We have an integrator who wants an uncrewed survey vessel for a harbour group: battery-electric, run from the quay, sounding the basins and keeping a lookout. They fit their own survey gear and set it up for the site. Figure on 20 boats a year. Build cost should stay under €45,000, not counting the radar and lidar.

The shed bay takes 4.2 m long, 1.8 m wide with fenders on, and 1.5 m high. The quay crane has one hook and is good for 400 kg with payload aboard. The inner basin is shallow, so no more than 250 mm draught loaded. There are divers and loose lines about. They want 10 kW of drive, 51.2 V packs to suit their chargers, and a five-hour survey shift on one charge. It has to steer going astern too. Payload is 45 kg under cover, with 24 V and Ethernet. Their sonar head goes under the bottom on six M6 screws on a 128 mm circle, and they sometimes hang a 90 mm probe in the water instead. Both get swapped at the site without cutting anything.

The radar is a 345 mm dome, 3.8 kg, four M8 on a 140 mm square. The lidar is 1.5 kg, four M5 on 50 by 60 mm. Both look out over the bow. The operator also wants day and thermal pictures, turning all the way round. It lives in salt water among workboats. Mooring points should take a snatch equal to the loaded boat's weight, and people will grab the highest thing they can reach to fend it off, so allow 500 N there. If it fills with water it must still float with its payload. It needs a stop button, and the drive must cut out if orders stop arriving.

## Design

**What the harbour fixes**

I start with weight, because crane, draught and flotation all depend on it. My budget is 255 kg for the empty boat. Adding up the parts, I estimate nearer 293 kg, so I size for that: 338 kg with payload, or 3,300 N. Four lifting legs at about 50 degrees then carry 3,300 / (4 × sin 50°) = 1,080 N each. If only two legs pull, it is 2,150 N, against eyes rated for 500 kg.

A catamaran is tempting for stability. Inside the bay's width, less fenders, it could have two hulls 0.4 m wide. But the payload would sit on the bridge, high up, and each hull would want its own drive. The cost aim rules that out. I take one hull, 1.16 m over the rub rail, with the batteries on the bottom.

**Nothing below the keel**

The hull alone draws about 200 mm. A 230 mm propeller hung under it would reach 430 mm, and it would wind up every loose line. A waterjet with a flush, grated inlet keeps the whole drive above the keel. Slots of 20 mm in the grate would let in the divers' lines, which I take to be 10 mm or thicker, so I make them 8 mm wide, in nine rows. That leaves about 13,900 mm² open, a fifth less than the wide slots would. The cost in thrust has to be measured, and weed will clog them sooner.

The motor gives 10,000 W / 419 rad/s = 24 N m at 4,000 rpm, so it drives the 140 mm impeller directly, without a gearbox. The 20 mm stainless shaft is weakest at its 19 mm circlip grooves: at the 34 N m peak, 16T/πd³ gives 25 MPa. The groove's notch factor of about 3 makes that 76, and even annealed 316 yields in shear only at about 118. The coupling is good for 95 N m. Two sealed 6004 bearings take the thrust. They may not share it evenly, so their life at full power is to be tested.

The outlet narrows to 86 mm. I estimate 1,100 N of thrust. Standing still, that needs a 13.6 m/s jet carrying 7.5 kW, which asks a lot of the pump, so it has to be measured.

To go astern I could simply reverse the motor, but then nothing steers. Instead a bucket with a splitter drops behind the steering nozzle and turns each half of the jet forward, outward and down. With helm on, one half gets more water, and the boat steers astern.

Each movement has its own 1,500 N screw actuator inside the hull, with a 16 mm rod through a sealed gland. The steering lever is shortest at full helm to one side, about 53 mm, which gives 79 N m. I rate it at 70, against an estimated 22. The bucket's 80 mm lever works 35 degrees either side of upright. It is weakest with the bucket raised, where it gives 93 N m against an estimated 85 on the way down. That margin is thin. So the computer slows the motor to 2,800 rpm before the bucket moves, and holds it there until the actuator reports that it has arrived. That is about half thrust, and the load is then about 42 N m. The 92 mm stroke at 30 mm/s takes 3 seconds.

The intake is sand cast on a core. Stator, outlet, nozzle and bucket are investment cast in A356, because their vanes, pads and ears are awkward to mill from solid. The impeller is cast in 316. It runs in an acetal wear ring that can be replaced from astern.

**Soft shells on a stiff frame**

For 20 boats a year, laminated shells mean female moulds and many hours of lay-up per boat. I form hull and deck from ASA sheet over plugs, 6 and 5 mm thick, and this is the main choice the cost aim decides. ASA is soft and grows with heat, so the stiffness comes from routed plywood bulkheads, frames, stringers and bearers. Across a 1.1 m panel, 30 degrees of warming moves ASA about 2.6 mm more than plywood, 1.3 mm at each side. A rigid glue line would crack, so every bulkhead and frame stands in a 3 mm bed of elastic adhesive.

The deck must not carry the crane's pull. The lifting eyes screw through oversize deck holes into 12 mm folded aluminium chainplates, bolted to the transom and to a plywood lift frame forward. Each cleat bolts through the deck to a rib that is bonded to deck, side and bottom. The bow eye has a breasthook below it.

For the radar and lidar I compare a single mast with an arch. 500 N at the head, 520 mm above the deck, is 260 N m. On a 200 mm mast foot that pulls 1,300 N out of a 5 mm deck. An arch with its bolts 580 mm apart pulls 450 N, shared by two feet. The legs stand outboard of their bolts, and I estimate that this prying puts up to 460 N on each bolt. So I build two trusses of 6061 box tube, sawn and TIG welded, joined by cross tubes. The rear leg sees about 26 MPa from a sideways push. The radar's seat is at 1,113 mm, above the level camera head at 1,021 mm.

The camera stands on the foredeck, a zoom camera on one side of the head and a thermal camera on the other. Each axis has a small stepper: 0.08 N m × 27 × 3, less a quarter, gives 4.9 N m, and I rate it at 4.5. The pods overhang by an estimated 0.9 N m, so the tilt drive holds them at 5 g. A slip ring lets the pan turn without end. The body and pods are sintered nylon, which needs no tooling at this volume; the bearings sit in aluminium.

**Power, water and wires**

Two bought 25.6 V, 140 Ah packs in series give 51.2 V and 7.2 kWh. Full power draws about 210 A with losses, through a 250 A fuse. The packs lie either side of a PVC well of 103.6 mm bore, open to the sea. The sonar head bolts to six inserts in the well's foot, where a flush blank otherwise sits. The payload tray is bolted to bars across the packs.

Sea water from a seacock cools the control box, motor controller and motor. Leads from the board run aft to port, and most signal leads to starboard. The stop button cuts the main contactor and the other drives. A timer circuit also drops the contactor 0.2 s after the controller's pulses end, and they end when orders do. The computer also stops the motor when the impeller drags: when the torque stays a third above what the speed calls for, 32 N m at full speed, for half a second. The motor then stays off until someone has looked at the intake.

**Closing it, and getting back in**

The jet's intake goes into the open hull first, then the frame, the rest of the jet, the pumps and the control box. The deck is fitted out on the bench and lowered on to wet adhesive, which stays open for 60 minutes. After that everything heavy must come out by a hatch. The motor leaves through the aft one, and the packs move inboard over the well and up through the main one.

**Held against the brief**

- Size: met, against 4,200 by 1,800 by 1,500 mm. 3,745 mm long, about 1,530 over the aft fenders, 1,327 high, or 1,397 with the lidar plate raised, which leaves 103 for chocks or a trolley.
- Crane, 400 kg: an estimated 338 kg; weigh and proof-lift the first boat, as the pull ends in bonded frames.
- Draught: about 205 of the 250 mm loaded by estimate, without the sonar head; to be tested. The head may reach only 45 mm below the keel, so its depth has to be asked of the buyer.
- Divers and lines: no bare propeller, and the grate's 8 mm slots keep out lines of 10 mm or more. A line thinner than the slots can still be drawn in, and then the computer has to stop the motor; to be tested.
- Salt water: the jet's aluminium castings are painted, and four zinc anodes protect them. One of these is on the steering nozzle, as its plastic bushes insulate it from the rest; to be tested. Six ring fenders, the rub rail and the stern guards meet the workboats; how hard a knock they take needs a test too.
- 10 kW, 51.2 V: the voltage is met, and the motor is rated for the power. Whether the packs can keep up 210 A is to be tested. Which plug and current the buyer's chargers have, against the socket's 50 A, is still to be asked.
- Five hours: leaves 1.4 kW on average, electronics included; to be tested.
- Steering astern: to be tested, and so is the bucket's torque, which has little in hand unless the motor slows first.
- Payload: 45 kg has its tray under cover, but it bears on the battery cases through the bars; to be tested. 24 V and Ethernet: met, as one socket carries both, with 60 W.
- Sonar and probe: the screw circle and the 103.6 mm bore fit, without cutting. The probe goes in from above with the payload tray off, and has only its lead to hang by, so the well's lid must get a hanger; to be tested.
- Radar and lidar: the patterns fit. But the lidar and its plate stand ahead of the dome and shade the radar over the bow. Missed there. The tube under that plate starts 69 mm below the dome's top, so the plate must rise by at least 70 mm, to 1,397 mm overall; the arch must then be worked out again for 500 N, and the taut lifting slings must still clear plate and lidar.
- Pictures all round: the head turns endlessly, but the arch blocks part of the view astern. Missed there. Will the buyer accept that gap, or pay for a fixed day and thermal pair facing aft?
- Mooring snatch: to be pull-tested, as it ends in bonded joints.
- 500 N at the top: not shown. The rear leg's 26 MPa is well under the 115 or so at which welded 6061 yields, but the front legs, nearest the head and drilled for bolts and cables, must be worked out too; the deck under the feet, and a pull on the lidar itself, are to be tested.
- Swamped: with 136 litres of foam I estimate 345 litres displaced against 338 kg. That is very little in hand, so more foam must go in before release; to be tested.
- Stop button and lost orders: to be tested.
- Cost: not costed, so the €45,000 isn't shown until parts and labour are priced. Formed shells, routed plywood, one drive and bought electronics serve it.

The boat does not right itself. I estimate that its stability ends at about 97 degrees of heel. That comes with a low, simple hull, but it stays open: the buyer has to say whether a boat that stays capsized will do.

**A tube before the radar, an arch behind the camera**

Neither the raised lidar plate nor a fixed pair facing aft is in the model that follows, nor are the added foam and the probe's hanger. Plate, foam and hanger hold up release, and so do the buyer's answers on the view astern, a capsize, the sonar head's depth and the chargers.

design.py (build123d, millimetres) builds the pieces and their assembly, and ends with product, the parts list, where each made piece names the folder of its shop programs. Its other words: bodies: what moves as one, the first standing still; joins: how the copies of a body hold; joints: a tree, each at 0 in the pose drawn; loops: pins that close a linkage; couples: gears, screws, belts and cables; cables: drawn only; order: each copy with the way it comes from, and how far; show: about six seconds of the product at work; carries: the load of its use; yearly: how many are made in a year; spec: the ratings, loads, sizes and flows of such a product; drives: what moves each axis; tools: tool points with their payload; balances: it walks, flies, swims or balances. Part 1 of 6:

FILE: design.py
import math
from collections import namedtuple
from functools import cache

from build123d import *

# Uncrewed survey vessel with an electric waterjet. x runs forward from the transom, y to port, z up from the keel.

BOTTOM, TOP = (Align.CENTER, Align.CENTER, Align.MIN), (Align.CENTER, Align.CENTER, Align.MAX)
X, Y, Z = Vector(1, 0, 0), Vector(0, 1, 0), Vector(0, 0, 1)
SIDES = (-1, 1)  # starboard, port
PITCH = {3: 0.5, 4: 0.7, 5: 0.8, 6: 1, 8: 1.25, 10: 1.5, 12: 1.75, 16: 1.5, 20: 1.5, 25: 1.5}
TAP_DRILL = {3: 2.5, 4: 3.3, 5: 4.2, 6: 5, 8: 6.8, 10: 8.5, 12: 10.2, 16: 14.5}
CLEAR = {3: 3.4, 4: 4.5, 5: 5.5, 6: 6.6, 8: 9, 10: 11, 12: 13, 16: 17.5, 20: 20.5, 4.2: 4.6, 4.8: 5.5}
PILOT = {4.2: 3.3, 4.8: 3.5}  # for tapping screws
LEAD_IN, SEAT_LEAD_IN = 0.8, 0.6  # chamfers; the second on the camera's shallow seats
EDGE_BREAK = 0.4  # on cut edges that a hand or a sling meets

# Like holes: z of each place points out of the work. thread is the tapped depth, sink the countersink's diameter
Holes = namedtuple("Holes", "places d depth thread sink reamed", defaults=(0, 0, False))


def tan(degrees):
    return math.tan(math.radians(degrees))


def polar(radius, degrees):
    return radius * math.cos(math.radians(degrees)), radius * math.sin(math.radians(degrees))


def facing(at, way, along=None):
    """The place at a point whose z axis points that way."""
    return Plane(origin=at, x_dir=along, z_dir=way).location


def bolt_circle(d, count, start=0, z=0):
    return [Pos(*polar(d / 2, start + 360 * k / count), z) for k in range(count)]


def grid(xs, ys, z=0):
    return [Pos(x, y, z) for x in xs for y in ys]


def on(parents, places):
    """Every place on every parent."""
    return [parent * place for parent in (parents if isinstance(parents, list) else [parents]) for place in places]


def raised(places, by):
    return [place * Pos(Z=by) for place in places]


def behind(places, by=0):
    """The same spots on the far face of a wall, looking the other way."""
    return [place * Pos(Z=-by) * Rot(X=180) for place in places]


def profile(*points):
    """Half the section of a round piece, from (radius, z) corners."""
    with BuildSketch(Plane.XZ) as half:
        Polygon(*points, align=None)
    return half.sketch


def stepped(z, *steps, bore=0):
    """Half the section of a round piece that rises from z in (diameter, length) steps."""
    points = [(bore / 2, z)]
    for d, length in steps:
        points += [(d / 2, z), (d / 2, z + length)]
        z += length
    return profile(*points, (bore / 2, z))


def folded(corners, thickness, radius):
    """The section of a bent sheet, from the corners of a line along its middle."""
    with BuildLine() as middle:
        FilletPolyline(*corners, radius=radius + thickness / 2)
    with BuildSketch() as section:
        for side in (Side.LEFT, Side.RIGHT):
            make_face(middle.wire().offset_2d(thickness / 2, side=side).edges())
    return section.sketch


def drill(*groups):
    """Cuts holes into the part that is being built."""
    for holes in groups:
        with Locations(*raised(holes.places, 0.5)):
            Cylinder((TAP_DRILL[holes.d] if holes.thread else holes.d) / 2, holes.depth + 0.5, align=TOP, mode=Mode.SUBTRACT)
            if holes.thread:
                Cylinder(holes.d / 2, holes.thread + 0.5, align=TOP, mode=Mode.SUBTRACT)
            if holes.sink:
                Cone(0, holes.sink / 2 + 0.5, holes.sink / 2 + 0.5, align=TOP, mode=Mode.SUBTRACT)


def rims(part, *circles):
    """The round edges of these diameters and heights, which take a lead-in."""
    return [e for e in part.edges().filter_by(GeomType.CIRCLE) if any(abs(2 * e.radius - d) < 0.01 and abs(e.arc_center.Z - z) < 0.01 for d, z in circles)]


# ================================================================ hull, deck and centre cover
# A line is the port half of a batten's control points, from aft to fore.
HULL_WALL, DECK_WALL, COVER_WALL = 6, 5, 4
SHEER, SEAM, BOND = 500, 0.18, 0.1  # the hull's rim; the deck's rests on it, and a fillet laps both from inside; the glue film under fittings
LIP, LIP_RISE = 27, 17  # both rims flare out under the rub rail
# The beam is what keeps her on her feet with the payload aboard: a third of the length
RIM = [(-155, 520), (-60, 526), (150, 538), (380, 549), (540, 555), (620, 558), (730, 561), (800, 562), (950, 563), (1250, 562), (1700, 526), (2050, 457),
       (2240, 404), (2340, 373), (2550, 302), (2850, 196), (3070, 114), (3165, 80), (3216, 50)]
HULL_RIM = [(-620, 265), (-560, 516), *RIM]  # the hull's plug runs on behind the transom
DECK_RIM, DECK_FOOT = [(-204, 170), (-204, 490), *RIM], [(-165, 170), (-165, 465), *RIM]
OFFSETS = [  # x, half width of the keel pad, bilge knuckle y and z, chine y and z
    (-155, 140, 280, 30, 482, 146), (-60, 140, 280, 30, 488, 148), (150, 140, 280, 30, 500, 150), (380, 140, 280, 30, 510, 153), (540, 140, 280, 30, 516, 155),
    (620, 140, 280, 30, 519, 156), (730, 137, 280, 30, 521, 157), (800, 135, 280, 30, 522, 158), (950, 131, 279, 32, 522, 159), (1250, 122, 272, 36, 516, 163),
    (1700, 96, 238, 55, 464, 190), (2050, 64, 196, 82, 379, 242), (2240, 54, 170, 97, 319, 273), (2340, 50, 157, 104, 286, 288), (2550, 44, 131, 118, 225, 316)]
KEEL_LINE = [(x, y, 0) for x, y in ((-380, 70), (-330, 140), *(row[:2] for row in OFFSETS), (2800, 40), (2945, 38), (3000, 37), (3036, 30))]
BILGE_LINE = [(-470, 140, 30), (-410, 280, 30), *((x, y, z) for x, _, y, z, _, _ in OFFSETS), (2835, 94, 135), (3014, 62, 145), (3080, 45, 148), (3118, 32, 150)]
CHINE_LINE = [(-540, 230, 146), (-480, 476, 146), *((x, y, z) for x, _, _, _, y, z in OFFSETS), (2846, 153, 345), (3054, 85, 360), (3140, 54, 364), (3177, 35, 366)]
HULL_ROUND = 32
DECK_TOP, AFT_TOP = 690, 600
FOREDECK_X, FOREDECK_SLOPE = 2340, 10
DECK_EDGE = [(-104, 140), (-104, 365), (-95, 422), (-20, 426), (150, 432), (390, 438), (620, 444), (680, 432), (740, 378), (800, 378), (950, 380), (1250, 380),
             (1700, 368), (2050, 290), (2240, 242), (2340, 220), (2550, 180), (2840, 114), (3040, 66), (3120, 46), (3152, 28)]
STEP_X = 700  # the aft deck ends and the main deck begins
DECK_ROUND = 25
TRUNK, TRUNK_ROUND = (440, 370), 18  # the aft hatch's well: motor, shaft and pumps lift out through it
AFT_HATCH_X, AFT_HATCH = 320, (540, 470)
HATCH_OPENING = [(915, 219), (1590, 219), (1940, 167), (2225, 93)]  # its port half; payload, batteries and control box lift out through it
COAMING, GASKET = 24, 4  # height of the coaming; depth of the groove, to which both hatches squeeze their foam
COVER_FOOT = DECK_TOP + BOND + COAMING
COVER_RIM = [(838, 90), (838, 215), (842, 262), (930, 264), (1300, 264), (1660, 260), (1960, 204), (2195, 142), (2272, 118), (2276, 46)]
COVER_FLANGE, COVER_DRIP, COVER_TOP, COVER_ROUND = 38, 10, 846, 9
COVER_KNUCKLE = [(886, 74, 752), (886, 200, 752), (882, 222, 752), (945, 215, 752), (1300, 215, 752), (1645, 210, 752), (1935, 156, 747), (2160, 98, 742), (2220, 80, 740), (2226, 32, 740)]
COVER_CROWN = [(946, 52), (946, 116), (954, 144), (1000, 148), (1150, 150), (1290, 146), (1370, 118), (1420, 80), (1436, 55), (1440, 24)]
INTAKE_HOLE = (118, 428, 172)  # from, to, width


def deck_height(x):
    return AFT_TOP if x < STEP_X else DECK_TOP - max(x - FOREDECK_X, 0) * tan(FOREDECK_SLOPE)


def level(line, z, inside=0):
    """A plan line at the height z."""
    pins = [Vector(x, y) for x, y in [(line[0][0], -line[0][1]), *line, (line[-1][0], -line[-1][1])]]
    out = []
    for a, b, c in zip(pins, pins[1:], pins[2:]):
        n, m = (b - a).normalized().cross(Z), (c - b).normalized().cross(Z)
        out.append(tuple(b + (n + m).normalized() * inside + Z * z))
    return out


HULL_LINES = [level(HULL_RIM, SHEER), level(HULL_RIM, SHEER - LIP_RISE, LIP), CHINE_LINE, BILGE_LINE, KEEL_LINE]
DECK_LINES = [level(DECK_RIM, SHEER + SEAM), level(DECK_FOOT, SHEER + LIP_RISE, LIP), [(x, y, deck_height(x)) for x, y in DECK_EDGE]]
COVER_LINES = [level(COVER_RIM, COVER_FOOT - COVER_DRIP, -1), level(COVER_RIM, COVER_FOOT + COVER_WALL), level(COVER_RIM, COVER_FOOT + COVER_WALL, COVER_FLANGE),
               COVER_KNUCKLE, level(COVER_CROWN, COVER_TOP)]
# a rounding for each line but the rim; hollow ones are negative
HULL_ROUNDS, DECK_ROUNDS = (-HULL_ROUND, HULL_ROUND, HULL_ROUND, HULL_ROUND), (-DECK_ROUND, DECK_ROUND)
COVER_ROUNDS = (COVER_ROUND, 2 - COVER_ROUND, 2 * COVER_ROUND, 2 * COVER_ROUND)


def spot(line, u):
    """Point and direction on the fair curve of a line (a cubic B-spline); u runs from 0 on the centreline aft to len(line) on the centreline forward."""
    mirrored = lambda p: (p[0], -p[1], p[2])
    k, t = divmod(u + 0.5, 1)
    pins = [mirrored(line[1]), mirrored(line[0]), *line, mirrored(line[-1]), mirrored(line[-2])][int(k):int(k) + 4]
    at = [(a * (1 - t) ** 3 + b * (3 * t**3 - 6 * t**2 + 4) + c * (3 * t + 3 * t**2 - 3 * t**3 + 1) + d * t**3) / 6 for a, b, c, d in zip(*pins)]
    way = [(b - a) * (1 - t) ** 2 + (c - b) * (1 + 2 * t - 2 * t**2) + (d - c) * t**2 for a, b, c, d in zip(*pins)]
    return Vector(at), Vector(way).normalized()


def batten(line, steps=4):
    return [spot(line, k / steps) for k in range(steps * len(line) + 1)]


def at_station(x, line, follow=None):
    """The spot of a line, or of what follows it, that lies at x."""
    low, high = 2, len(line)
    for _ in range(22):
        found = follow((low + high) / 2) if follow else spot(line, (low + high) / 2)
        low, high = ((low + high) / 2, high) if found[0].X < x else (low, (low + high) / 2)
    return found


def side_deck(x, z, side):
    """The place on the deck's sloping side at a station and height: z is square to it, x runs forward."""
    def on_slope(u):
        (foot, a), (edge, b) = spot(DECK_LINES[1], u), spot(DECK_LINES[2], u)
        t = (z - foot.Z) / (edge.Z - foot.Z)
        return foot + (edge - foot) * t, a + (b - a) * t, edge - foot

    at, way, slope = (Vector(v.X, side * v.Y, v.Z) for v in at_station(x, DECK_EDGE, on_slope))
    return facing(at, way.cross(slope) * -side, way)


def fore_deck(x):
    return Pos(x, 0, deck_height(x)) * Rot(Y=FOREDECK_SLOPE)


# ================================================================ transom, frame of marine plywood, and buoyancy
BEDDING = 3  # of elastic adhesive between shells and frame: it takes up the scatter of forming, and heat
BEAD_Z = 470  # below it a panel's adhesive is a bed in the hull; above it a bead that is laid just before the deck comes down
TRANSOM, PLY, STRINGER, COUNTER = 12, 12, 18, 6  # thicknesses
AFT_BULKHEAD_X, MID_BULKHEAD_X, FORE_BULKHEAD_X, MID_BULKHEAD_TOP = 880, 1600, 2300, 455
BAY_X, CONTROL_BAY_X = AFT_BULKHEAD_X + PLY, MID_BULKHEAD_X + PLY  # where the battery bay and the control bay begin
BOTTOM_FRAMES_X, BOTTOM_FRAME_TOP, BOTTOM_FRAME_WINDOW = (1840, 2070), 274, (190, 150, 90)  # with keelson and bearers they cut the slamming bottom into spans of 220; the window's height, width and depth
MID_WINDOWS = [((260, 110, 40), grid((-160, 160), (200,))), ((180, 130, 40), grid((-330, 330), (345,)))]
LIFT_FRAME_X, LIFT_FRAME_WINDOW = 2500, (560, 140, 90)  # it carries the forward lifting eyes and the camera; the window's height, width and depth
STRINGER_Y, STRINGER_TOP = 160, [(AFT_BULKHEAD_X, 140), (640, 140), (500, 270), (TRANSOM, 270)]  # its inboard face and upper edge
BEARER_Y, BEARER_TOP, BEARER_NOTCH, KEELSON_END = 196, 90, 72, 1380  # the packs lie as low as the bottom lets them; the keelson ends at the wet well
BATTERY_FLOOR_X, BATTERY_FLOOR_Z = 1030, BEARER_TOP + PLY
BATTERY_FLOOR_WIDTHS, FLOOR_TAPER_X = (644, 572), 1420  # it narrows with the bottom
FLOOR_WINDOW, FLOOR_WINDOWS = (140, 150, 30), grid((1130, 1300), (-102, 102))  # between keelson and bearers
CONTROL_FLOOR_Z, CONTROL_FLOOR_WIDTHS = 300, (420, 350)
# tenons: middle and width. A mortise is longer by the router's corners
STRINGER_TENONS, BEARER_TENON, FLOOR_TENON = ((140, 100), (80, 60)), (BEARER_TOP - 18, 36), (120, 80)
HOUSED, ROUTER_CORNER, MORTISE_PLAY, TEE_NUT = 6, 3, 1.2, 10  # the play takes the thickest sheet of EN 315, and the adhesive fills it
LIMBER, STRINGER_LIMBERS, BEARER_LIMBERS, BREATHER = 15, (110, 790), (985,), Pos(0, 0, 650)  # bilge water finds its pump, and the bow's air its vent
BOW_LIMBER = 10  # the bow drains aft, at less than half of what the pump lifts
FOAM = {"aft": (560, 190, 370), "side": (400, 160, 250), "bow": (560, 190, 240)}
AFT_FOAMS = [Pos(60, side * (STRINGER_Y + STRINGER + FOAM["aft"][1] / 2), 285) for side in SIDES]
SIDE_FOAMS = [Pos(BAY_X, side * 415, 355) for side in SIDES]
BOW_FOAM = Pos(FORE_BULKHEAD_X + PLY, 0, 350)
STRINGERS = [facing((0, side * (STRINGER_Y + STRINGER / 2), 0), -Y, X) for side in SIDES]
BEARERS = [facing((0, side * (BEARER_Y + STRINGER / 2), 0), -Y, X) for side in SIDES]
KEELSON = facing((0, 0, 0), -Y, X)


def across(x):
    """The place of a panel that stands across the boat: its x points to port, its y up and its z forward."""
    return facing((x, 0, 0), X, Y)


# ================================================================ waterjet and its motor
# Round pieces stand along z, which ON_AXIS lays forward from the transom's outer face; JET keeps the boat's directions
JET_Z = 125
JET, ON_AXIS = Pos(Z=JET_Z), facing((0, 0, JET_Z), X, Y)
JET_BORE, JET_FLANGE, JET_PCD = 140, 206, 188
DUCT_WALL, DUCT_STRAIGHT, DUCT_BEND, RAMP = 6, 36, 170, 33
SOLE_Z, SOLE, SOLE_FRONT, SOLE_WIDTH = HULL_WALL - JET_Z, 12, 462, 224
MOUTH_X, MOUTH, LIP_LAND = 266.5, (265, 142), 4  # the inlet's ellipse, and the blunt edge round it
INTAKE_FLANGE, INTAKE_RIM, INTAKE_FLATS, DRAFT = 16, 216, (184, 42), 1.5  # two flats on the flange's shoulders, for the vise: across them, and their foot
JET_FACE = TRANSOM + BEDDING  # the intake's flange stands off the transom on a bed of sealant, 24 wide and 17 at the flats
BOSS_X, BOSS, BOSS_BORE, BOSS_FLANGE, BOSS_RIB = 312, 50, 28, 14, 8
GRATE_SLOT, GRATE_PITCH, GRATE_TIE, GRATE_TIES = 8, 13, 12, (-44, 44)  # a diver's line of 10 stays out
SOLE_SCREWS = behind(grid((70, 160, 250, 340, 420), (-99, 99)) + grid((70, 445), (-40, 40)))
GRATE_SCREWS = behind(grid((140, 406), (-68, 68)))
# Cooling water comes from under the hull by a seacock, as the transom runs dry at speed. The valve stands on a spot face and is never turned: its through-hull is screwed into it from outside
PICK_UP_SEAT, SPOT_FACE, PICK_UP_BARB, SEACOCK_Y, THROUGH_HULL = 12, 30, (0, -78, 26), -38, (24, 4, 26)  # the through-hull's head, its height, the stem's length
PICK_UP = Pos(408, -38, HULL_WALL + PICK_UP_SEAT) * Rot(Z=-38)
PICK_UP_HOLE, PICK_UP_FACE = Holes(behind([JET.inverse() * PICK_UP], PICK_UP_SEAT), 16.5, PICK_UP_SEAT), Holes([JET.inverse() * PICK_UP * Pos(Z=3)], SPOT_FACE, 3)
SEACOCK = PICK_UP * Pos(0, SEACOCK_Y, PICK_UP_BARB[2])
GRATE_HOLES, GRATE_EYE = Holes(GRATE_SCREWS, CLEAR[6], HULL_WALL, sink=13.5), Holes(raised([PICK_UP], -PICK_UP_SEAT), THROUGH_HULL[0] + 1, HULL_WALL)
WEAR_RING, WEAR_RING_ENDS, WEAR_RING_PLAY, TIP_GAP = 154, (-50, 24), 0.5, 0.3  # pressed into the stator; in water of 5 C the gap is still 0.2
JET_SLEEVE = 12  # round the jet's bolts in the transom
STATOR_END, STATOR_FLANGE, STATOR_OUTSIDE, STATOR_SPIGOT, STATOR_TAIL, STATOR_REGISTER = -116, 12, 166, WEAR_RING_ENDS[1] - WEAR_RING_PLAY, 152, 4  # its spigot centres it in the intake
STATOR_HUB, STATOR_DRAIN, HUB_FRONT, VANES = 44, 12, -54, 5
VANE_LEAD, VANE_STRAIGHT, VANE_TRAIL, VANE_CAMBER, VANE = -56, -96, -110, 14, 4
VANE_VIEW = Plane((0, 0, 0), -Y, -X)  # the impeller turns from x to y, so the vane on x leans its leading edge toward -y
STATOR_HOLES = Holes(bolt_circle(JET_PCD, 4, 45), CLEAR[8], STATOR_FLANGE)
RING_SCREW = Holes([facing((0, STATOR_OUTSIDE / 2, -36), Y)], 5, (STATOR_OUTSIDE - WEAR_RING) / 2, (STATOR_OUTSIDE - WEAR_RING) / 2)
RING_NOTCH = Holes(raised(RING_SCREW.places, -RING_SCREW.depth), 5.5, 3.5)  # the screw's tip keeps the wear ring from turning
BUSH, BUSH_LENGTH = 26, 30  # the shaft's water-lubricated tail bearing
BUSH_SEAT, BUSH_BORE = BUSH - 0.08, 20.24  # pressed in, it leaves the shaft 0.2, and 0.14 once it has swollen
BUSH_GROOVES = Holes(bolt_circle(19, 4, 0, BUSH_LENGTH), 4, BUSH_LENGTH)  # the impeller's pressure drives water through them to the hub's drain
BLADES, BLADE_PITCH, BLADE_WRAP, BLADE_TRAIL = 3, 140, 110, -40
BLADE_ROOT, BLADE_TIP = 9, 3.4  # thickness along the axis
IMPELLER_ENDS, IMPELLER_NOSE = (-48, 22), 32
SHAFT, SHAFT_PLAY, SHAFT_ENDS = 20, 0.04, (-82, 425)
KEY, KEY_LENGTH, KEY_IN_SHAFT, KEY_IN_HUB = 6, 25, 3.5, 2.8  # DIN 6885
KEYS_AT = (-22, 410)
CLIP, CLIP_GROOVE, CLIP_GROOVE_WIDTH = 1.2, 19, 1.3  # DIN 471
BORE_CLIP, BORE_CLIP_GROOVE, BORE_CLIP_GROOVE_WIDTH = 1.75, 44.5, 1.85  # DIN 472
BEARING, BEARING_WIDTH, BEARINGS_AT = 42, 12, 354  # 6004-2RS
BEARING_SEAT = BEARING - 0.02  # N7
# From the water forward: face seal (EN 12756, 20 mm), a gap with slinger and weep hole, then the bearings
SEAL_CHAMBER, SEAL_HEAD, SEAL_SEAT, SEAL_AT = 39, (36, 21.5), (35, 7.5), 312
SEAL_FACE = SEAL_AT + SEAL_HEAD[1]
GAP, GAP_AT, SLINGER = 36, SEAL_FACE + SEAL_SEAT[1] + 3, (32, 2)
WEEP_X = GAP_AT + 4
HOUSING_SPIGOT, HOUSING_FLANGE, HOUSING_BODY, HOUSING_END, HOUSING_PCD, HOUSING_THROAT = (44, 4), (88, 10), 56, 384, 72, 24
O_RING, O_RING_SEAT = 2, (49.4, 1.5)  # round the spigot, squeezed by a quarter
BEARINGS_END = BEARINGS_AT + 2 * BEARING_WIDTH
CLIPS_AT = (IMPELLER_ENDS[0] - CLIP - 0.2, IMPELLER_ENDS[1], BEARINGS_AT - CLIP, BEARINGS_END, SEAL_AT - CLIP)  # the thrust bears on the second and third
HOUSING_HOLES = bolt_circle(HOUSING_PCD, 4, 45, BOSS_X + HOUSING_FLANGE[1])
HOUSING_CLEARANCE = Holes(HOUSING_HOLES, CLEAR[6], HOUSING_FLANGE[1])
WEEP_HOLE = Holes([facing((0, -HOUSING_BODY / 2, WEEP_X), -Y)], 6, (HOUSING_BODY - GAP) / 2 + 1)
INTAKE_HOLES = [Holes(on(Pos(Z=SOLE_Z), SOLE_SCREWS + GRATE_SCREWS), 6, 15, 15),
                Holes(on(JET.inverse() * ON_AXIS, behind(bolt_circle(JET_PCD, 4, 45, JET_FACE))), 8, 19, 19),
                Holes(on(JET.inverse() * ON_AXIS, raised(HOUSING_HOLES, -HOUSING_FLANGE[1])), 6, 19, 19)]
COUPLING_X, COUPLING = 397, (65, 35, 20)  # diameter, hubs, spider
COUPLING_HOLES = Holes([facing((COUPLING[0] / 2, 0, z), X) for z in (18, 72)], 8, 20, 20)  # for set screws on the keys
MOTOR_X, MOTOR, MOTOR_LUG = 499, (180, 240), 12
MOTOR_MIDDLE, MOTOR_SHAFT = MOTOR_X + MOTOR[1] / 2, 47
# The lantern centres the motor on the bearing housing; the gap under its feet is then poured with resin, and their holes are oversize
MOTOR_FLANGE, MOTOR_SPIGOT, MOTOR_PCD = (140, 12), (95, 3), 115  # IEC 60072 B14, C140
LANTERN, LANTERN_BORE, LANTERN_BASE, LANTERN_X = 100, 88, 10, BOSS_X + HOUSING_FLANGE[1]
LANTERN_HOLES = [Holes(raised(HOUSING_HOLES, LANTERN_BASE), CLEAR[6], LANTERN_BASE), Holes(behind(bolt_circle(MOTOR_PCD, 4, 45, MOTOR_X - MOTOR_FLANGE[1])), CLEAR[8], MOTOR_FLANGE[1]),
                 Holes([*(facing((LANTERN / 2, 0, COUPLING_X + at.position.Z), X) for at in COUPLING_HOLES.places), facing((0, -LANTERN / 2, WEEP_X), -Y)], 16, 8)]  # for the set screws, and a drain
LANTERN_SCREWS, MOTOR_TAPS = on(ON_AXIS, LANTERN_HOLES[1].places), on(JET.inverse() * ON_AXIS, raised(LANTERN_HOLES[1].places, -MOTOR_FLANGE[1]))
BED, BED_WALL, BED_LENGTH, BED_TOP, CHOCK = 60, 10, 250, 101, (200, 40, 4)
BEDS = [Pos(MOTOR_MIDDLE, side * STRINGER_Y, BED_TOP) * Rot(Z=90 + 90 * side) for side in SIDES]
BED_HOLES = [Holes(grid((-75, 75), (35,)), 8, BED_WALL, BED_WALL), Holes([facing((x, 0, -35), -Y) for x in (-100, 0, 100)], 8, BED_WALL, BED_WALL)]
MOTOR_WASHERS, BED_WASHERS = on(BEDS, raised(BED_HOLES[0].places, CHOCK[2] + MOTOR_LUG)), on(BEDS, raised(BED_HOLES[1].places, STRINGER))
HEAVY_WASHER = (8.4, 21, 4)  # DIN 7349, over the oversize holes
MOTOR_BOLTS, BED_BOLTS = raised(MOTOR_WASHERS, HEAVY_WASHER[2]), raised(BED_WASHERS, 1.6)
PHASES_X, PHASES_Y, PHASES_Z = MOTOR_X + 195, (-30, 10, 50), 226  # the motor's terminals
MOTOR_INLET, MOTOR_OUTLET, MOTOR_SENSOR = (MOTOR_X + 260, 50, 175), (MOTOR_X + 45, 35, 230), (MOTOR_X + 125, -20, 226)

# ---------------------------------------------------------------- outlet, steering nozzle and reversing bucket
OUTLET_FACE, OUTLET_FLANGE, OUTLET_WALL = STATOR_END + STATOR_REGISTER, 12, 5
OUTLET_BORE, OUTLET_THROAT, OUTLET_TIP = 86, -195, -241
JET_BOLTS = on(ON_AXIS, behind(bolt_circle(JET_PCD, 4, 45, OUTLET_FACE - OUTLET_FLANGE)))
STEER_X, STEER, PAD, PAD_Z = -225, 25, 22, 57
BUCKET_PIVOT, RAISE, STALK, STALK_Y = (-190, 0), 70, 24, 81
EAR, EAR_GAP, PIVOT_BUSH = 8, 1.5, 12
NOZZLE_MOUTH, NOZZLE_EXIT, NOZZLE_RIM, NOZZLE_EAR = (55, -12), (46, -78), (61, -28), 26  # radius and x from the pivot
ROD, ROD_Z, REVERSE_ROD_Z, ROD_FLAT = 16, 112, 72, 4  # the reverse link slants 5 degrees at most, and the actuator's brake loads its rod with 100 MPa
ARM_X, ARM_Y, ARM, ARM_BOSS = -20, 62, (14, 28), (22, 20)
# The bucket is a twin duct under a roof: a splitter parts the jet, and each trough turns its half forward, 35 degrees outward and 14 down, clear under the transom.
# With helm on, the jet fills one trough and steers the boat astern. The troughs run along the piece's z, which leans forward by SCOOP_LEAN
SCOOP_LEAN, SPLITTER_X, SCOOP, SCOOP_WALL, SCOOP_TURN, SCOOP_FOOT, SCOOP_ROOF = 8, -160, 62, 5, (25, 145), -95, (30, 36)  # TURN: from the splitter to the lip
BUCKET_ARM = [(-191, 4), (-191, SCOOP_ROOF[1]), (-140, SCOOP_ROOF[1])]
CHEEK_BOSS, LEVER, LEVER_WIDTH, LEVER_FACE = 32, 80, 30, -94
LEVER_PIN, LEVER_SPOT = polar(LEVER, 90 + RAISE / 2), polar(LEVER, 90 + RAISE / 2 + SCOOP_LEAN)  # in the boat's directions, and in the bucket's
NOZZLE, BUCKET = JET * Pos(X=STEER_X), JET * Pos(BUCKET_PIVOT[0], 0, BUCKET_PIVOT[1]) * Rot(Y=SCOOP_LEAN)
NOZZLE_PADS = [facing((0, 0, side * PAD_Z), Z * side) for side in SIDES]
BUCKET_PADS = [facing((0, side * STALK_Y, 0), Y * side) for side in SIDES]
OUTLET_ANODE, NOZZLE_ANODE = facing((-160, 0, -73), -Z), facing((-54, 0, -64), -Z)  # the second from the nozzle's pivot: plastic bushes insulate the nozzle
OUTLET_HOLES = [Holes(on(JET.inverse(), JET_BOLTS), CLEAR[8], OUTLET_FLANGE), Holes(on(JET.inverse() * NOZZLE, NOZZLE_PADS), 8, 16, 16),
                Holes(on(JET.inverse() * BUCKET, BUCKET_PADS), 8, 20, 15), Holes([OUTLET_ANODE], 6, 13, 10)]
ARM_PIN, LEVER_SEAT = Pos(ARM_X, ARM_Y, ROD_Z + ROD_FLAT), facing((LEVER_SPOT[0], LEVER_FACE, LEVER_SPOT[1]), -Y, X)
NOZZLE_HOLES = [Holes(raised(NOZZLE_PADS, EAR_GAP + EAR), PIVOT_BUSH, EAR, reamed=True), Holes([ARM_PIN], 6, 17, 13), Holes([NOZZLE_ANODE], 6, 11, 10)]
ANODE_SEATS = on(Pos(-100, 0, 13), raised(BUCKET_PADS, EAR_GAP + EAR))
BUCKET_HOLES = [Holes(raised(BUCKET_PADS, EAR_GAP + EAR), PIVOT_BUSH, EAR, reamed=True), Holes([LEVER_SEAT, *ANODE_SEATS], 6, 12, 12)]
LINK, LINK_WIDTH, LINK_EYE, LINK_SHIM, STEERING_LINK, REVERSE_LINK = 8, 24, 8.2, (8, 14, 1), 130, 90
ROD_TAIL, ROD_LENGTH, ROD_THREAD, ROD_FLAT_LENGTH, ROD_PLAY = 10, 181, 24, 24, 0.05  # from the link's pin
ROD_RELIEF, ROD_LEAD_IN = (7.7, 3.15), (1.1, 3)  # 20 degrees, for the seal
FORK, FORK_PIN, FORK_BASE, FORK_SLOT, FORK_AT = (39, 24, 42), 30, 18, 20.4, 190  # FORK_AT: from the link's pin to the fork's base
ACTUATOR_X, ACTUATOR_SHUT = 375, 205  # rear pin; pin to pin
LINK_ROOM = LINK + 2 * LINK_SHIM[2] + 1  # the reverse link lies between its lever and its rod
LINK_DROP = REVERSE_ROD_Z - BUCKET_PIVOT[1] - LEVER_PIN[1]
LINK_SLANT = math.degrees(math.asin(LINK_DROP / REVERSE_LINK))
# the steering rod, then the reversing rod: z runs forward from the link's pin, x through the flat
RODS = [facing((STEER_X + ARM_X + STEERING_LINK, ARM_Y, JET_Z + ROD_Z), X, Z),
        facing((BUCKET_PIVOT[0] + LEVER_PIN[0] + polar(REVERSE_LINK, LINK_SLANT)[0], LEVER_FACE - LINK_ROOM - ROD_FLAT, JET_Z + REVERSE_ROD_Z), X, Y)]
ROD_PIN = Holes([facing((ROD_FLAT, 0, 0), X)], 6, ROD / 2 + ROD_FLAT, ROD / 2 + ROD_FLAT)
LINK_SEATS = [NOZZLE * ARM_PIN, BUCKET * LEVER_SEAT, *on(RODS, ROD_PIN.places)]
LINKS = raised([LINK_SEATS[0], LINK_SEATS[1] * Rot(Z=LINK_SLANT + SCOOP_LEAN)], LINK_SHIM[2] + 0.5)
ROD_GLANDS = [facing((0, rod.position.Y, rod.position.Z), -X, Y) for rod in RODS]
GLAND, GLAND_HEAD, GLAND_THREAD, GLAND_RELIEF, GLAND_FLATS, GUIDE = 25, (38, 34), 31, (22.7, 3.15), (32, 16), ROD + 0.25
ROD_SEAL, ROD_SEAL_AT, ROD_CLIP_AT, ROD_CLIP_GROOVE = (24, 5), 23, 29, (25.2, 1.3)  # DIN 472
BEAM_X, BEAM, BEAM_HEIGHT, BEAM_FLANGE, BEAM_BEND = ACTUATOR_X + FORK_PIN, 8, 76, 94, 12
FORK_HOLES = [Holes(behind([Pos()]), 10, FORK_BASE, FORK_BASE), Holes([facing((-FORK[0] / 2, 0, FORK_PIN), -X)], 6.1, FORK[0] / 2),
              Holes([facing((FORK[0] / 2, 0, FORK_PIN), X)], 5, FORK[0] / 2, FORK[0] / 2)]
FORKS = [facing((rod.position.X + FORK_AT, rod.position.Y, rod.position.Z), X, Y * rod.position.Y) for rod in RODS]
FORKS += [facing((BEAM_X, rod.position.Y, rod.position.Z), -X, Y * rod.position.Y) for rod in RODS]
FORK_PINS = on(FORKS, [facing((FORK_SLOT / 2, 0, FORK_PIN), -X)])
ACTUATORS = [facing((ACTUATOR_X, rod.position.Y, rod.position.Z), -X, -Z) for rod in RODS]
ACTUATOR_RODS = [facing((fork * Pos(Z=FORK_PIN)).position, -X, -Z) for fork in FORKS[:2]]
ACTUATOR_BEAM = Pos(BEAM_X, 0, JET_Z + (ROD_Z + REVERSE_ROD_Z) / 2)
BEAM_LINE = [(x, side * (STRINGER_Y - BEAM / 2)) for x, side in ((BEAM_FLANGE, -1), (BEAM / 2, -1), (BEAM / 2, 1), (BEAM_FLANGE, 1))]
FORK_BOLTS = behind(FORKS[2:], BEAM)
BEAM_HOLES = [Holes([facing((x, side * (STRINGER_Y - BEAM), 0), -Y * side) for side in SIDES for x in (50, 78)], CLEAR[8], BEAM),
              Holes(on(ACTUATOR_BEAM.inverse(), FORK_BOLTS), CLEAR[10], BEAM)]
BEAM_BOLTS = on(ACTUATOR_BEAM, BEAM_HOLES[0].places)


# ================================================================ sensor arch: two trusses of aluminium tube, TIG welded
ARCH_Y, TUBE, TUBE_WALL, ARCH_PLATE = 335, 30, 2, 3
ARCH_INSIDE, ARCH_FOOT_Z, RADAR_Z, HEAD_Z = ARCH_Y - TUBE / 2, 697, 1110, 1208
Bar = namedtuple("Bar", "x z angle deep")  # a point on its middle, its slope, its depth
BARS = {"rear leg": Bar(945, 720, 37, 50), "front leg": Bar(1540, 720, 56, 50), "bottom rail": Bar(1240, 720, 0, 30), "middle rail": Bar(1430, 903, 0, 30),
        "top rail": Bar(1610, RADAR_Z - 25, 0, 50), "diagonal": Bar(1370, 811, -37, 30), "post": Bar(1400, 970, 90, 20), "brace": Bar(1586, 990, 110, 20),
        "strut": Bar(1672, 1025, 110, 20), "feet": Bar(0, ARCH_FOOT_Z, 0, 0), "shelf": Bar(0, RADAR_Z, 0, 0), "head": Bar(0, HEAD_Z, 0, 0)}
UPPER, LOWER = 1, -1
BUTTS = {  # the faces that each bar is cut to
    "rear leg": (("feet", UPPER), ("shelf", LOWER)), "front leg": (("feet", UPPER), ("head", LOWER)),
    "bottom rail": (("rear leg", LOWER), ("front leg", UPPER)), "middle rail": (("rear leg", LOWER), ("front leg", UPPER)), "top rail": (("rear leg", LOWER), ("front leg", UPPER)),
    "diagonal": (("middle rail", LOWER), ("bottom rail", UPPER)), "post": (("middle rail", UPPER), ("rear leg", LOWER)),
    "brace": (("middle rail", UPPER), ("top rail", LOWER)), "strut": (("front leg", UPPER), ("top rail", LOWER))}
TRUSS = {name: [facing((bar.x, side * ARCH_Y, bar.z), -Y, Vector(1, 0, 0).rotate(Axis.Y, -bar.angle)) for side in SIDES] for name, bar in BARS.items()}
CROSS_TUBES = [facing((x, 0, top - TUBE / 2), Z, Y) for x, top in ((1440, RADAR_Z), (1720, RADAR_Z), (1859, HEAD_Z))]
KNEE, KNEE_LENGTH = 20, (RADAR_Z - TUBE - BARS["middle rail"].z) * math.sqrt(2)
KNEES = [facing((CROSS_TUBES[0].position.X, side * ARCH_INSIDE, BARS["middle rail"].z), -X * side, Z - Y * side) for side in SIDES]
RADAR_PLATE, HEAD_PLATE = (1405, 1755), (1760, 1905)
RADAR, LIDAR, GNSS = Pos(1575, 0, RADAR_Z + ARCH_PLATE), Pos(1800, 0, HEAD_Z + ARCH_PLATE), Pos(1822, 262, HEAD_Z + ARCH_PLATE)
RADAR_HOLES, LIDAR_HOLES, RADAR_LEAD = behind(grid((-70, 70), (-70, 70))), behind(grid((-25, 25), (-30, 30))), Pos(60, 120)
RADAR_SCREWS, LIDAR_SCREWS = on(RADAR, raised(RADAR_HOLES, ARCH_PLATE)), on(LIDAR, raised(LIDAR_HOLES, ARCH_PLATE))
FOOT, FOOT_WALL, FOOT_LENGTH, BOLT_PAIR = 50, 6, 90, grid((-30, 30), (0,))
FEET = [Pos(BARS[leg].x, side * ARCH_INSIDE, DECK_TOP) * Rot(Z=90 + 90 * side) for leg in ("rear leg", "front leg") for side in SIDES]
FOOTING = Pos(0, 30)
FOOT_HOLES = [Holes(raised(on(FOOTING, BOLT_PAIR), FOOT_WALL), CLEAR[8], FOOT_WALL), Holes([facing((0, FOOT_WALL, BARS["rear leg"].z - DECK_TOP), Y)], CLEAR[10], FOOT_WALL)]
LEG_NUTS = on(FEET, FOOT_HOLES[1].places)
LEG_WASHERS = behind(LEG_NUTS, FOOT_WALL + TUBE)
LEG_SLEEVE, LEG_SLEEVES = 16, behind(LEG_NUTS, FOOT_WALL)  # they keep the bolts from crushing the legs
LEG_HOLE = Holes([Pos(Z=TUBE / 2)], LEG_SLEEVE + 0.25, TUBE)
GROMMET, LEG_WAYS = 12, [(12, 372, 70), (0, 485, 100), (-12, 528, 130)]  # the three cables in the port front leg: across it, in and out
LEG_CABLE_HOLES = Holes([Pos(along, off, TUBE / 2) for off, *ends in LEG_WAYS for along in ends], GROMMET + 0.2, TUBE_WALL + 1)


# ================================================================ hatches, rub rail and deck fittings
GASKET_FREE, GASKET_PLAY, GROOVE_RIM, AFT_COAMING, AFT_HATCH_PLATE = 6, 0.5, 3, 16, 6
AFT_HATCH_Z = AFT_TOP + BOND + AFT_COAMING
COAMING_EDGES, COVER_SCREW_LINE, AFT_COAMING_EDGES, AFT_SCREW_LINE = (10, 35), 22, (2, 27), 14  # in from the rim of the cover, and of the aft hatch
SCREW_LINE = level(COVER_RIM, 0, COVER_SCREW_LINE)
COVER_SCREW_SPOTS = [spot(SCREW_LINE, 0.6)[0], *(at_station(x, SCREW_LINE)[0] for x in range(920, 2240, 162))]
COVER_HOLES = [Pos(round(at.X), side * round(at.Y)) for at in COVER_SCREW_SPOTS for side in SIDES]
QUARTERS = (-1, -0.5, 0, 0.5, 1)
AFT_HATCH_HOLES = [Pos(AFT_HATCH_X + i * (AFT_HATCH[0] / 2 - edge), j * (AFT_HATCH[1] / 2 - edge))
                   for i in QUARTERS for j in QUARTERS if 1 in (abs(i), abs(j)) for edge in [AFT_SCREW_LINE + 8 * (abs(i * j) == 1)]]
INSERT = (6, 8)  # M5
RAIL_GROOVE = [(13, 491.4), (9.5, 493.6), (0, 493.6), (0, 500.2), (13, 508.4)]  # in from the rim, and height
RAIL_TOP, RAIL_BOTTOM, RAIL_OUT, RAIL_END, NOSE_TIP, NOSE_ROUND = 514, 486, 16, 3120, 3275, 42
STEM_GUARD, STEM_GUARD_EDGE = 4, ((2985, 50), (3085, 462))
BACKING = (100, 50, 10)  # tapped plates bonded behind the fittings
BACKING_HOLES = Holes(BOLT_PAIR, 8, BACKING[2], BACKING[2])
GUARD, GUARD_WALL, GUARD_X, GUARD_Y, GUARD_FLANGE = 25, 1.5, 75, 290, (92, 44, 5)
GUARD_RUN = [(38, 98, 62), (38, 42, 270), (40, 83, 122), (200, 47, 62)]  # from the deck: a straight, then a bend's angle and radius
STERN_BAR, STERN_BAR_LENGTH, STERN_BAR_AT = 16, 2 * GUARD_Y + GUARD + 5, 80  # AT: along the long straight


def guard_way():
    """The points between the guard's straights and bends, from its foot on deck to the transom."""
    points, heading = [Vector(0, 0)], 90
    for straight, angle, radius in GUARD_RUN:
        points.append(points[-1] + Vector(polar(straight, heading)))
        points.append(points[-1] + Vector(polar(radius, heading + 90)) + Vector(polar(radius, heading + angle - 90)))
        heading += angle
    return [*points, Vector(-GUARD_X - GUARD_FLANGE[2], points[-1].Y)]


GUARD_WAY = guard_way()
GUARDS = [facing((GUARD_X, side * GUARD_Y, AFT_TOP + GUARD_FLANGE[2]), -Y, X) for side in SIDES]
STERN_BAR_SPOT = GUARD_WAY[6] + (GUARD_WAY[7] - GUARD_WAY[6]).normalized() * STERN_BAR_AT
STERN_BAR_PLACE = GUARDS[0] * Pos(*tuple(STERN_BAR_SPOT)[:2], -GUARD_Y)
BAR_PLUGS = [facing(STERN_BAR_PLACE.position + Y * side * STERN_BAR_LENGTH / 2, Y * side) for side in SIDES]  # they shut the bar's ends
GUARD_CROSS_HOLE = Holes([Pos(*tuple(STERN_BAR_SPOT)[:2], GUARD / 2)], STERN_BAR + 0.25, GUARD)
GUARD_FEET = [facing((GUARD_X, side * GUARD_Y, AFT_TOP), Z, Y) for side in SIDES]
GUARD_HEELS = [facing((0, side * GUARD_Y, AFT_TOP + GUARD_FLANGE[2] + GUARD_WAY[-1].Y), -X, Y) for side in SIDES]
# A hoop of the same tube lies round the jet at the waterline, and meets a quay 65 before the lowered bucket would
JET_GUARD_Y, JET_GUARD_Z, JET_GUARD_LEG = 212, 195, 240
JET_GUARD = Pos(-GUARD_FLANGE[2], 0, JET_GUARD_Z)
GUARD_HEELS += [facing((0, side * JET_GUARD_Y, JET_GUARD_Z), -X, Z) for side in SIDES]
GUARD_BOLTS = raised(on(GUARD_HEELS, BOLT_PAIR), GUARD_FLANGE[2])
CLEATS, CLEAT_BAR = [side_deck(1335, 545, side) for side in SIDES], 36
# Each cleat is bolted through the deck to two angles, which hold a rib that is bonded to deck, side and bottom
RIB_Y, CLEAT_ANGLE, CLEAT_ANGLE_WALL, CLEAT_ANGLE_LENGTH = 425, 40, 6, 60
RIB_PLANE = Plane(CLEATS[1].position, z_dir=Plane(CLEATS[1]).x_dir, x_dir=Z.cross(Plane(CLEATS[1]).x_dir))
RIB_PLANE = RIB_PLANE.shift_origin(RIB_PLANE.from_local_coords((-CLEATS[1].position.Y, -CLEATS[1].position.Z)))  # the port one: x outboard from the centreline, y up from the keel
RIBS = [cleat * Rot(Z=90 - 90 * side) * CLEATS[1].inverse() * RIB_PLANE.location for cleat, side in zip(CLEATS, SIDES)]
CLEAT_ANGLES = on(CLEATS, [facing((side * STRINGER / 2, 0, -DECK_WALL - 2.5 * BOND), -Z, Y * side) for side in SIDES])
CLEAT_ANGLE_HOLES = [Holes([Pos(0, BOLT_PAIR[1].position.X - STRINGER / 2, CLEAT_ANGLE_WALL)], CLEAR[8], CLEAT_ANGLE_WALL),
                     Holes([facing((side * 18, CLEAT_ANGLE_WALL, 28), Y) for side in SIDES], CLEAR[8], CLEAT_ANGLE_WALL)]
CLEAT_NUTS = on(CLEAT_ANGLES, CLEAT_ANGLE_HOLES[0].places)
RIB_BOLTS, RIB_NUTS = on(CLEAT_ANGLES[::2], CLEAT_ANGLE_HOLES[1].places), on(CLEAT_ANGLES[1::2], CLEAT_ANGLE_HOLES[1].places)
EYE_SPOTS, EYE_RING = [side_deck(x, z, side) for x, z in ((66, 553), (2570, 578)) for side in SIDES], (26, 21, 6)  # the ring's height, radius and wire
# An eye clamps a collar onto its chainplate. The deck floats round the collar in sealant, 5 each way, and is not clamped
COLLAR, COLLAR_SHANK, COLLAR_LIFT, EYE_HOLE, EYE_THREAD = (54, 3), 24, 1.5, 34, 25
LIFTING_EYES = raised(EYE_SPOTS, COLLAR_LIFT + COLLAR[1])
# The eyes screw through the deck into chainplates, which are bolted to the transom and the lift frame
CHAINPLATE, CHAIN_WIDTH, CHAIN_BEND, CHAIN_PAD, CHAIN_LEG, CHAIN_BOLTS_AT = 12, 56, 24, 30, 156, (49, 104, 140)  # PAD: beyond the eye
Chainplate = namedtuple("Chainplate", "place line eye bolts")


def chainplate_at(eye, face):
    """Its corner is the origin; the pad runs along x under the deck, the leg lies on the forward face of a panel."""
    normal = Plane(eye).z_dir
    forward, down = (X - normal * normal.X).normalized(), (X * normal.X - normal).normalized()
    middle = eye.position - normal * (DECK_WALL + BEDDING + CHAINPLATE / 2)
    reach, leg = (middle.X - face - CHAINPLATE / 2) / forward.X, Vector(down.dot(forward), down.dot(normal))
    out = leg.cross(Z)
    return Chainplate(facing(middle - forward * reach, forward.cross(normal), forward), [(reach + CHAIN_PAD, 0), (0, 0), tuple(leg * CHAIN_LEG)[:2]],
                      Holes([facing((reach, CHAINPLATE / 2, 0), Y)], 12, CHAINPLATE, CHAINPLATE),
                      Holes([facing(leg * along + out * CHAINPLATE / 2, out) for along in CHAIN_BOLTS_AT], 8, CHAINPLATE, CHAINPLATE))


CHAINPLATES = [chainplate_at(eye, face) for eye, face in zip(EYE_SPOTS, (TRANSOM, TRANSOM, LIFT_FRAME_X + PLY, LIFT_FRAME_X + PLY))]
CHAIN_WASHERS = [bolt for plate, wall in zip(CHAINPLATES, (TRANSOM, TRANSOM, PLY, PLY)) for bolt in on(plate.place, raised(plate.bolts.places, wall))]
CHAIN_BOLTS = raised(CHAIN_WASHERS, 1.6)
BOW_EYE, BOW_EYE_LEGS, BOW_EYE_BAR, BOW_EYE_THREAD, BOW_EYE_PLATE = fore_deck(3088), grid((-28, 28), (0,)), 16, 53, (96, 44, 6)
# Its legs pass a breasthook, which is bonded under the foredeck from side to side, and a plate
BREASTHOOK, BOW_PLATE, BOW_PLATE_X = [(-210, 86), (42, 32)], (120, 56, 6), -16  # the breasthook's port corners, from the eye
BREASTHOOK_PLACE = BOW_EYE * Pos(Z=-DECK_WALL - BOND - STRINGER)
FOOTINGS = on(FEET, [FOOTING]) + GUARD_FEET
BACKING_PLATES = raised(FOOTINGS, -DECK_WALL - BOND) + raised(GUARD_HEELS, -TRANSOM)
DECK_BOLTS = on(FEET, FOOT_HOLES[0].places) + raised(on(GUARD_FEET, BOLT_PAIR), GUARD_FLANGE[2])
VENTS = grid((214,), (-305, 305), AFT_TOP) + [Pos(1250, 292, DECK_TOP)]
AERIAL, STOP_BUTTON = Pos(-55, -222, AFT_TOP), Pos(-40, -140, AFT_TOP)
# Both are reached from below, by a screw-in port in the counter. Their leads pass the transom by one of three windows, through which the overhang drains
PORT, PORT_HOLE, PORT_FLANGE, PORT_THREAD = facing((-97, -181, SHEER - COUNTER), -Z), 140, (172, 4), 128
TRANSOM_WINDOW = (150, 56, 20)
TRANSOM_WINDOWS = grid((PORT.position.Y, 0, -PORT.position.Y), (SHEER + TRANSOM_WINDOW[1] / 2,))
STERN_LEADS = [Pos(0, at.position.Y, SHEER + 20) for at in (STOP_BUTTON, AERIAL)]
PORT_HOLES = bolt_circle(158, 6, 30, PORT_FLANGE[1])
PORT_SCREWS = on(PORT, PORT_HOLES)
DECK_GLANDS = grid(range(1615, 1700, 38), (289,), DECK_TOP) + [Pos(2190, 180, DECK_TOP)]  # three sockets for the arch's leads, and the camera's gland
ISOLATOR, ISOLATOR_BODY, ISOLATOR_HOLE = Pos(1100, 292, DECK_TOP), (70, 70, 42), 32  # on the port side deck
ISOLATOR_TAPS, ISOLATOR_STUDS = grid((-27, 27), (-18, 18), -DECK_WALL), grid((-22, 22), (0,), -DECK_WALL - ISOLATOR_BODY[2])
ISOLATOR_SMALL_STUDS = grid((0,), (-24, 24), -DECK_WALL - ISOLATOR_BODY[2])  # its second pole, for the control battery
CHARGE_SOCKET, CHARGE_THREAD = Pos(1030, 292, DECK_TOP), 32
ISOLATOR_SCREWS = on(ISOLATOR, raised(ISOLATOR_TAPS, DECK_WALL))
DECK_HOLES = [Holes(on(FOOTINGS + CLEATS, BOLT_PAIR), CLEAR[8], DECK_WALL + 2), Holes(on(BOW_EYE, BOW_EYE_LEGS), CLEAR[16], DECK_WALL + 2), Holes(EYE_SPOTS, EYE_HOLE, DECK_WALL + 2),
              Holes([*VENTS, AERIAL, *DECK_GLANDS], CLEAR[20], DECK_WALL + 2), Holes([STOP_BUTTON], 22.5, DECK_WALL + 2),
              Holes([ISOLATOR], ISOLATOR_HOLE, DECK_WALL + 2), Holes([CHARGE_SOCKET], CHARGE_THREAD + 0.5, DECK_WALL + 2), Holes(ISOLATOR_SCREWS, CLEAR[5], DECK_WALL + 2)]

HULL_HOLES = Holes(SOLE_SCREWS, CLEAR[6], HULL_WALL + 2, sink=13.5)
CENTRE_COVER_HOLES = Holes(raised(COVER_HOLES, COVER_FOOT + COVER_WALL), CLEAR[5], COVER_WALL + 2)
FENDER, FENDER_TUBE, ROPE, ROPE_PLAY = 225, 56, 6, 0.2
# aft, amidships and forward: the anchor's bar (height, radius), and from the anchor the ring's centre (up the slope, off the deck) and its slant
LASHINGS = [((sum(EYE_RING[:2]) + 0.5, EYE_RING[2]), (-199, 70, -21)), ((CLEAT_BAR, 7), (-44, 94, 33)), ((sum(EYE_RING[:2]) + 0.5, EYE_RING[2]), (-116, 91, -4))]
ANCHORS = [[LIFTING_EYES[k], CLEATS[k], LIFTING_EYES[k + 2]][j] * Rot(Z=180 * k) for j in range(3) for k in range(2)]
FENDERS = [anchor * Pos(0, up, off) * Rot(X=slant) for k, anchor in enumerate(ANCHORS) for _, (up, off, slant) in [LASHINGS[k // 2]]]
# Each sling has two legs of 2.1 m. Lifted, the hook stands 2.2 m above the keel, the legs rise at 51 degrees and pass 150 above the arch's head; stowed, their slack hangs in the arch
SLING, SLING_EYE, SLING_LOOP = (44, 7), 4, (54, 11)
SLACK_TOP, SLACK_LEAD, SLACK_TURNS = (1283, 286, 1058), 52, {-1: ((44, 75), (44, 75), (52, 73)), 1: ((88, 152), (78, 104))}  # half length and half height of each turn; the crane's loop lies before the last
SLING_WAYS = {-1: ([(210, 490, 568), (350, 462, 606), (510, 416, 642), (690, 338, 712), (864, 290, 812), (1058, 286, 938), (1195, 286, 1032)],
                   [(1275, 130, 1072), (1370, 146, 1138), (1470, 150, 1200), (1593, 140, 1234), (1710, 175, 1238), (1820, 262, 1242), (1924, 328, 1222), (1994, 356, 1050), (2075, 358, 904),
                    (2200, 338, 757), (2340, 308, 662), (2440, 282, 616)]),
              1: ([(210, 490, 568), (350, 462, 606), (510, 416, 642), (690, 338, 712), (864, 290, 800), (1058, 286, 920), (1195, 286, 1028)],
                  [(1260, 184, 1065), (1380, 212, 1130), (1520, 262, 1142), (1660, 312, 1140), (1765, 378, 1134), (1860, 376, 1092), (2075, 335, 920), (2310, 292, 728), (2440, 270, 646)])}


# ================================================================ pan-tilt camera
CAMERA_X, CAMERA_Z, TILT_Z = 2485, 712, 238
CAMERA = Pos(CAMERA_X, 0, CAMERA_Z)
HEAD = CAMERA * Pos(Z=TILT_Z)
PLINTH, PLINTH_WALL, PLINTH_TOP = 224, 24, 6
PEDESTAL_FLANGE, PEDESTAL_FOOT, PEDESTAL_NECK, PEDESTAL_TOP, PEDESTAL_PCD = (216, 10), 176, (140, 100), 126, 196
PEDESTAL_ROOMS = [(146, 61), (108, 86)]  # for the motor and for the gears: diameter, and height of the ceiling
THIN_BEARING, THIN_BEARING_WIDTH, THIN_INNER, THIN_SHOULDER = 42, 7, 34, 38.5  # 30 x 42 x 7
THIN_SEAT = THIN_BEARING - 0.02  # N7
PAN_SEAL, TILT_SEAL, SEAL_WIDTH, SEAL_LEAD_IN = 52, 47, 7, (1.25, 3.5)  # 20 degrees, DIN 3760
PAN_BEARINGS = (PEDESTAL_ROOMS[1][1], PEDESTAL_TOP - SEAL_WIDTH - THIN_BEARING_WIDTH)
SPINDLE, SPINDLE_BORE, SPINDLE_COLLAR, SPINDLE_FLANGE, SPINDLE_TOP, END_PCD = 30, 14, 35, (70, 5), 136, 22
MODULE, PINION_TEETH, WHEEL_TEETH, BACKLASH = 1, 20, 60, 0.1
CENTRES = MODULE * (PINION_TEETH + WHEEL_TEETH) / 2
# a drive: z runs from the motor's face along the axis that it turns, x toward the motor
DRIVE_PLATE, PINION_HUB, PINION_FACE, WHEEL_FACE, WHEEL_HUB = 4, (16, 4.5), (11, 20), (11.5, 19.5), 44
PAN_DRIVE, TILT_DRIVE = CAMERA * Pos(Z=PEDESTAL_ROOMS[0][1] - DRIVE_PLATE), HEAD * facing((0, 11.5, 0), Y, -Z)
DRIVES = [PAN_DRIVE, TILT_DRIVE]
STEPPER, STEPPER_PILOT, STEPPER_SHAFT, STEPPER_FLAT, STEPPER_HOLES = Pos(X=CENTRES), 22, 8, 3, bolt_circle(28, 4, 45)
HOME, SLIP_RING_HOLES = Pos(X=-24), grid((0,), (-12, 12))
PLATE, PLATE_HOLES = 144, bolt_circle(126, 4, 45)
DOWEL, DOWEL_LENGTH = 4, 12  # dowel holes and the motors' pilots are cut to size in one set-up, which sets the gears' centres
DOWEL_SLOT, CHEEK_SLOT_DEPTH = (6, DOWEL + 0.03), 5  # of each pair, the first dowel locates in a hole; the second only clocks, in a slot that points at the first
PLATE_DOWELS, CHEEK_DOWELS = bolt_circle(126, 2, 90), [Pos(0, 65), Pos(0, -95.5)]
STOP_PIN, STOP_RADIUS, TILT_RANGE = 5, 25, (-30, 90)  # a pin in the tilt wheel meets the ends of a slot 2 degrees beyond the range
STOP_PIN_HOLE = Holes(behind([Pos(*polar(STOP_RADIUS, 90 + sum(TILT_RANGE) / 2), WHEEL_FACE[0])]), STOP_PIN, 6, reamed=True)
PAN_WHEEL_TOP, PAN_WHEEL_SEAT = PAN_BEARINGS[0] - PEDESTAL_ROOMS[0][1] + DRIVE_PLATE - 0.2, 21
SPINDLE_FOOT = PEDESTAL_ROOMS[0][1] - DRIVE_PLATE + PAN_WHEEL_SEAT
FLAT_GASKET, FLAT_GASKET_FREE = 0.8, 1  # under every cover and flange of the camera
BODY_FOOT, BODY_FLOOR, BODY_HALF, BODY_WALL, BODY_SHOULDER, CHEEK = 128, 149, 39, 7, (48, 178), 16
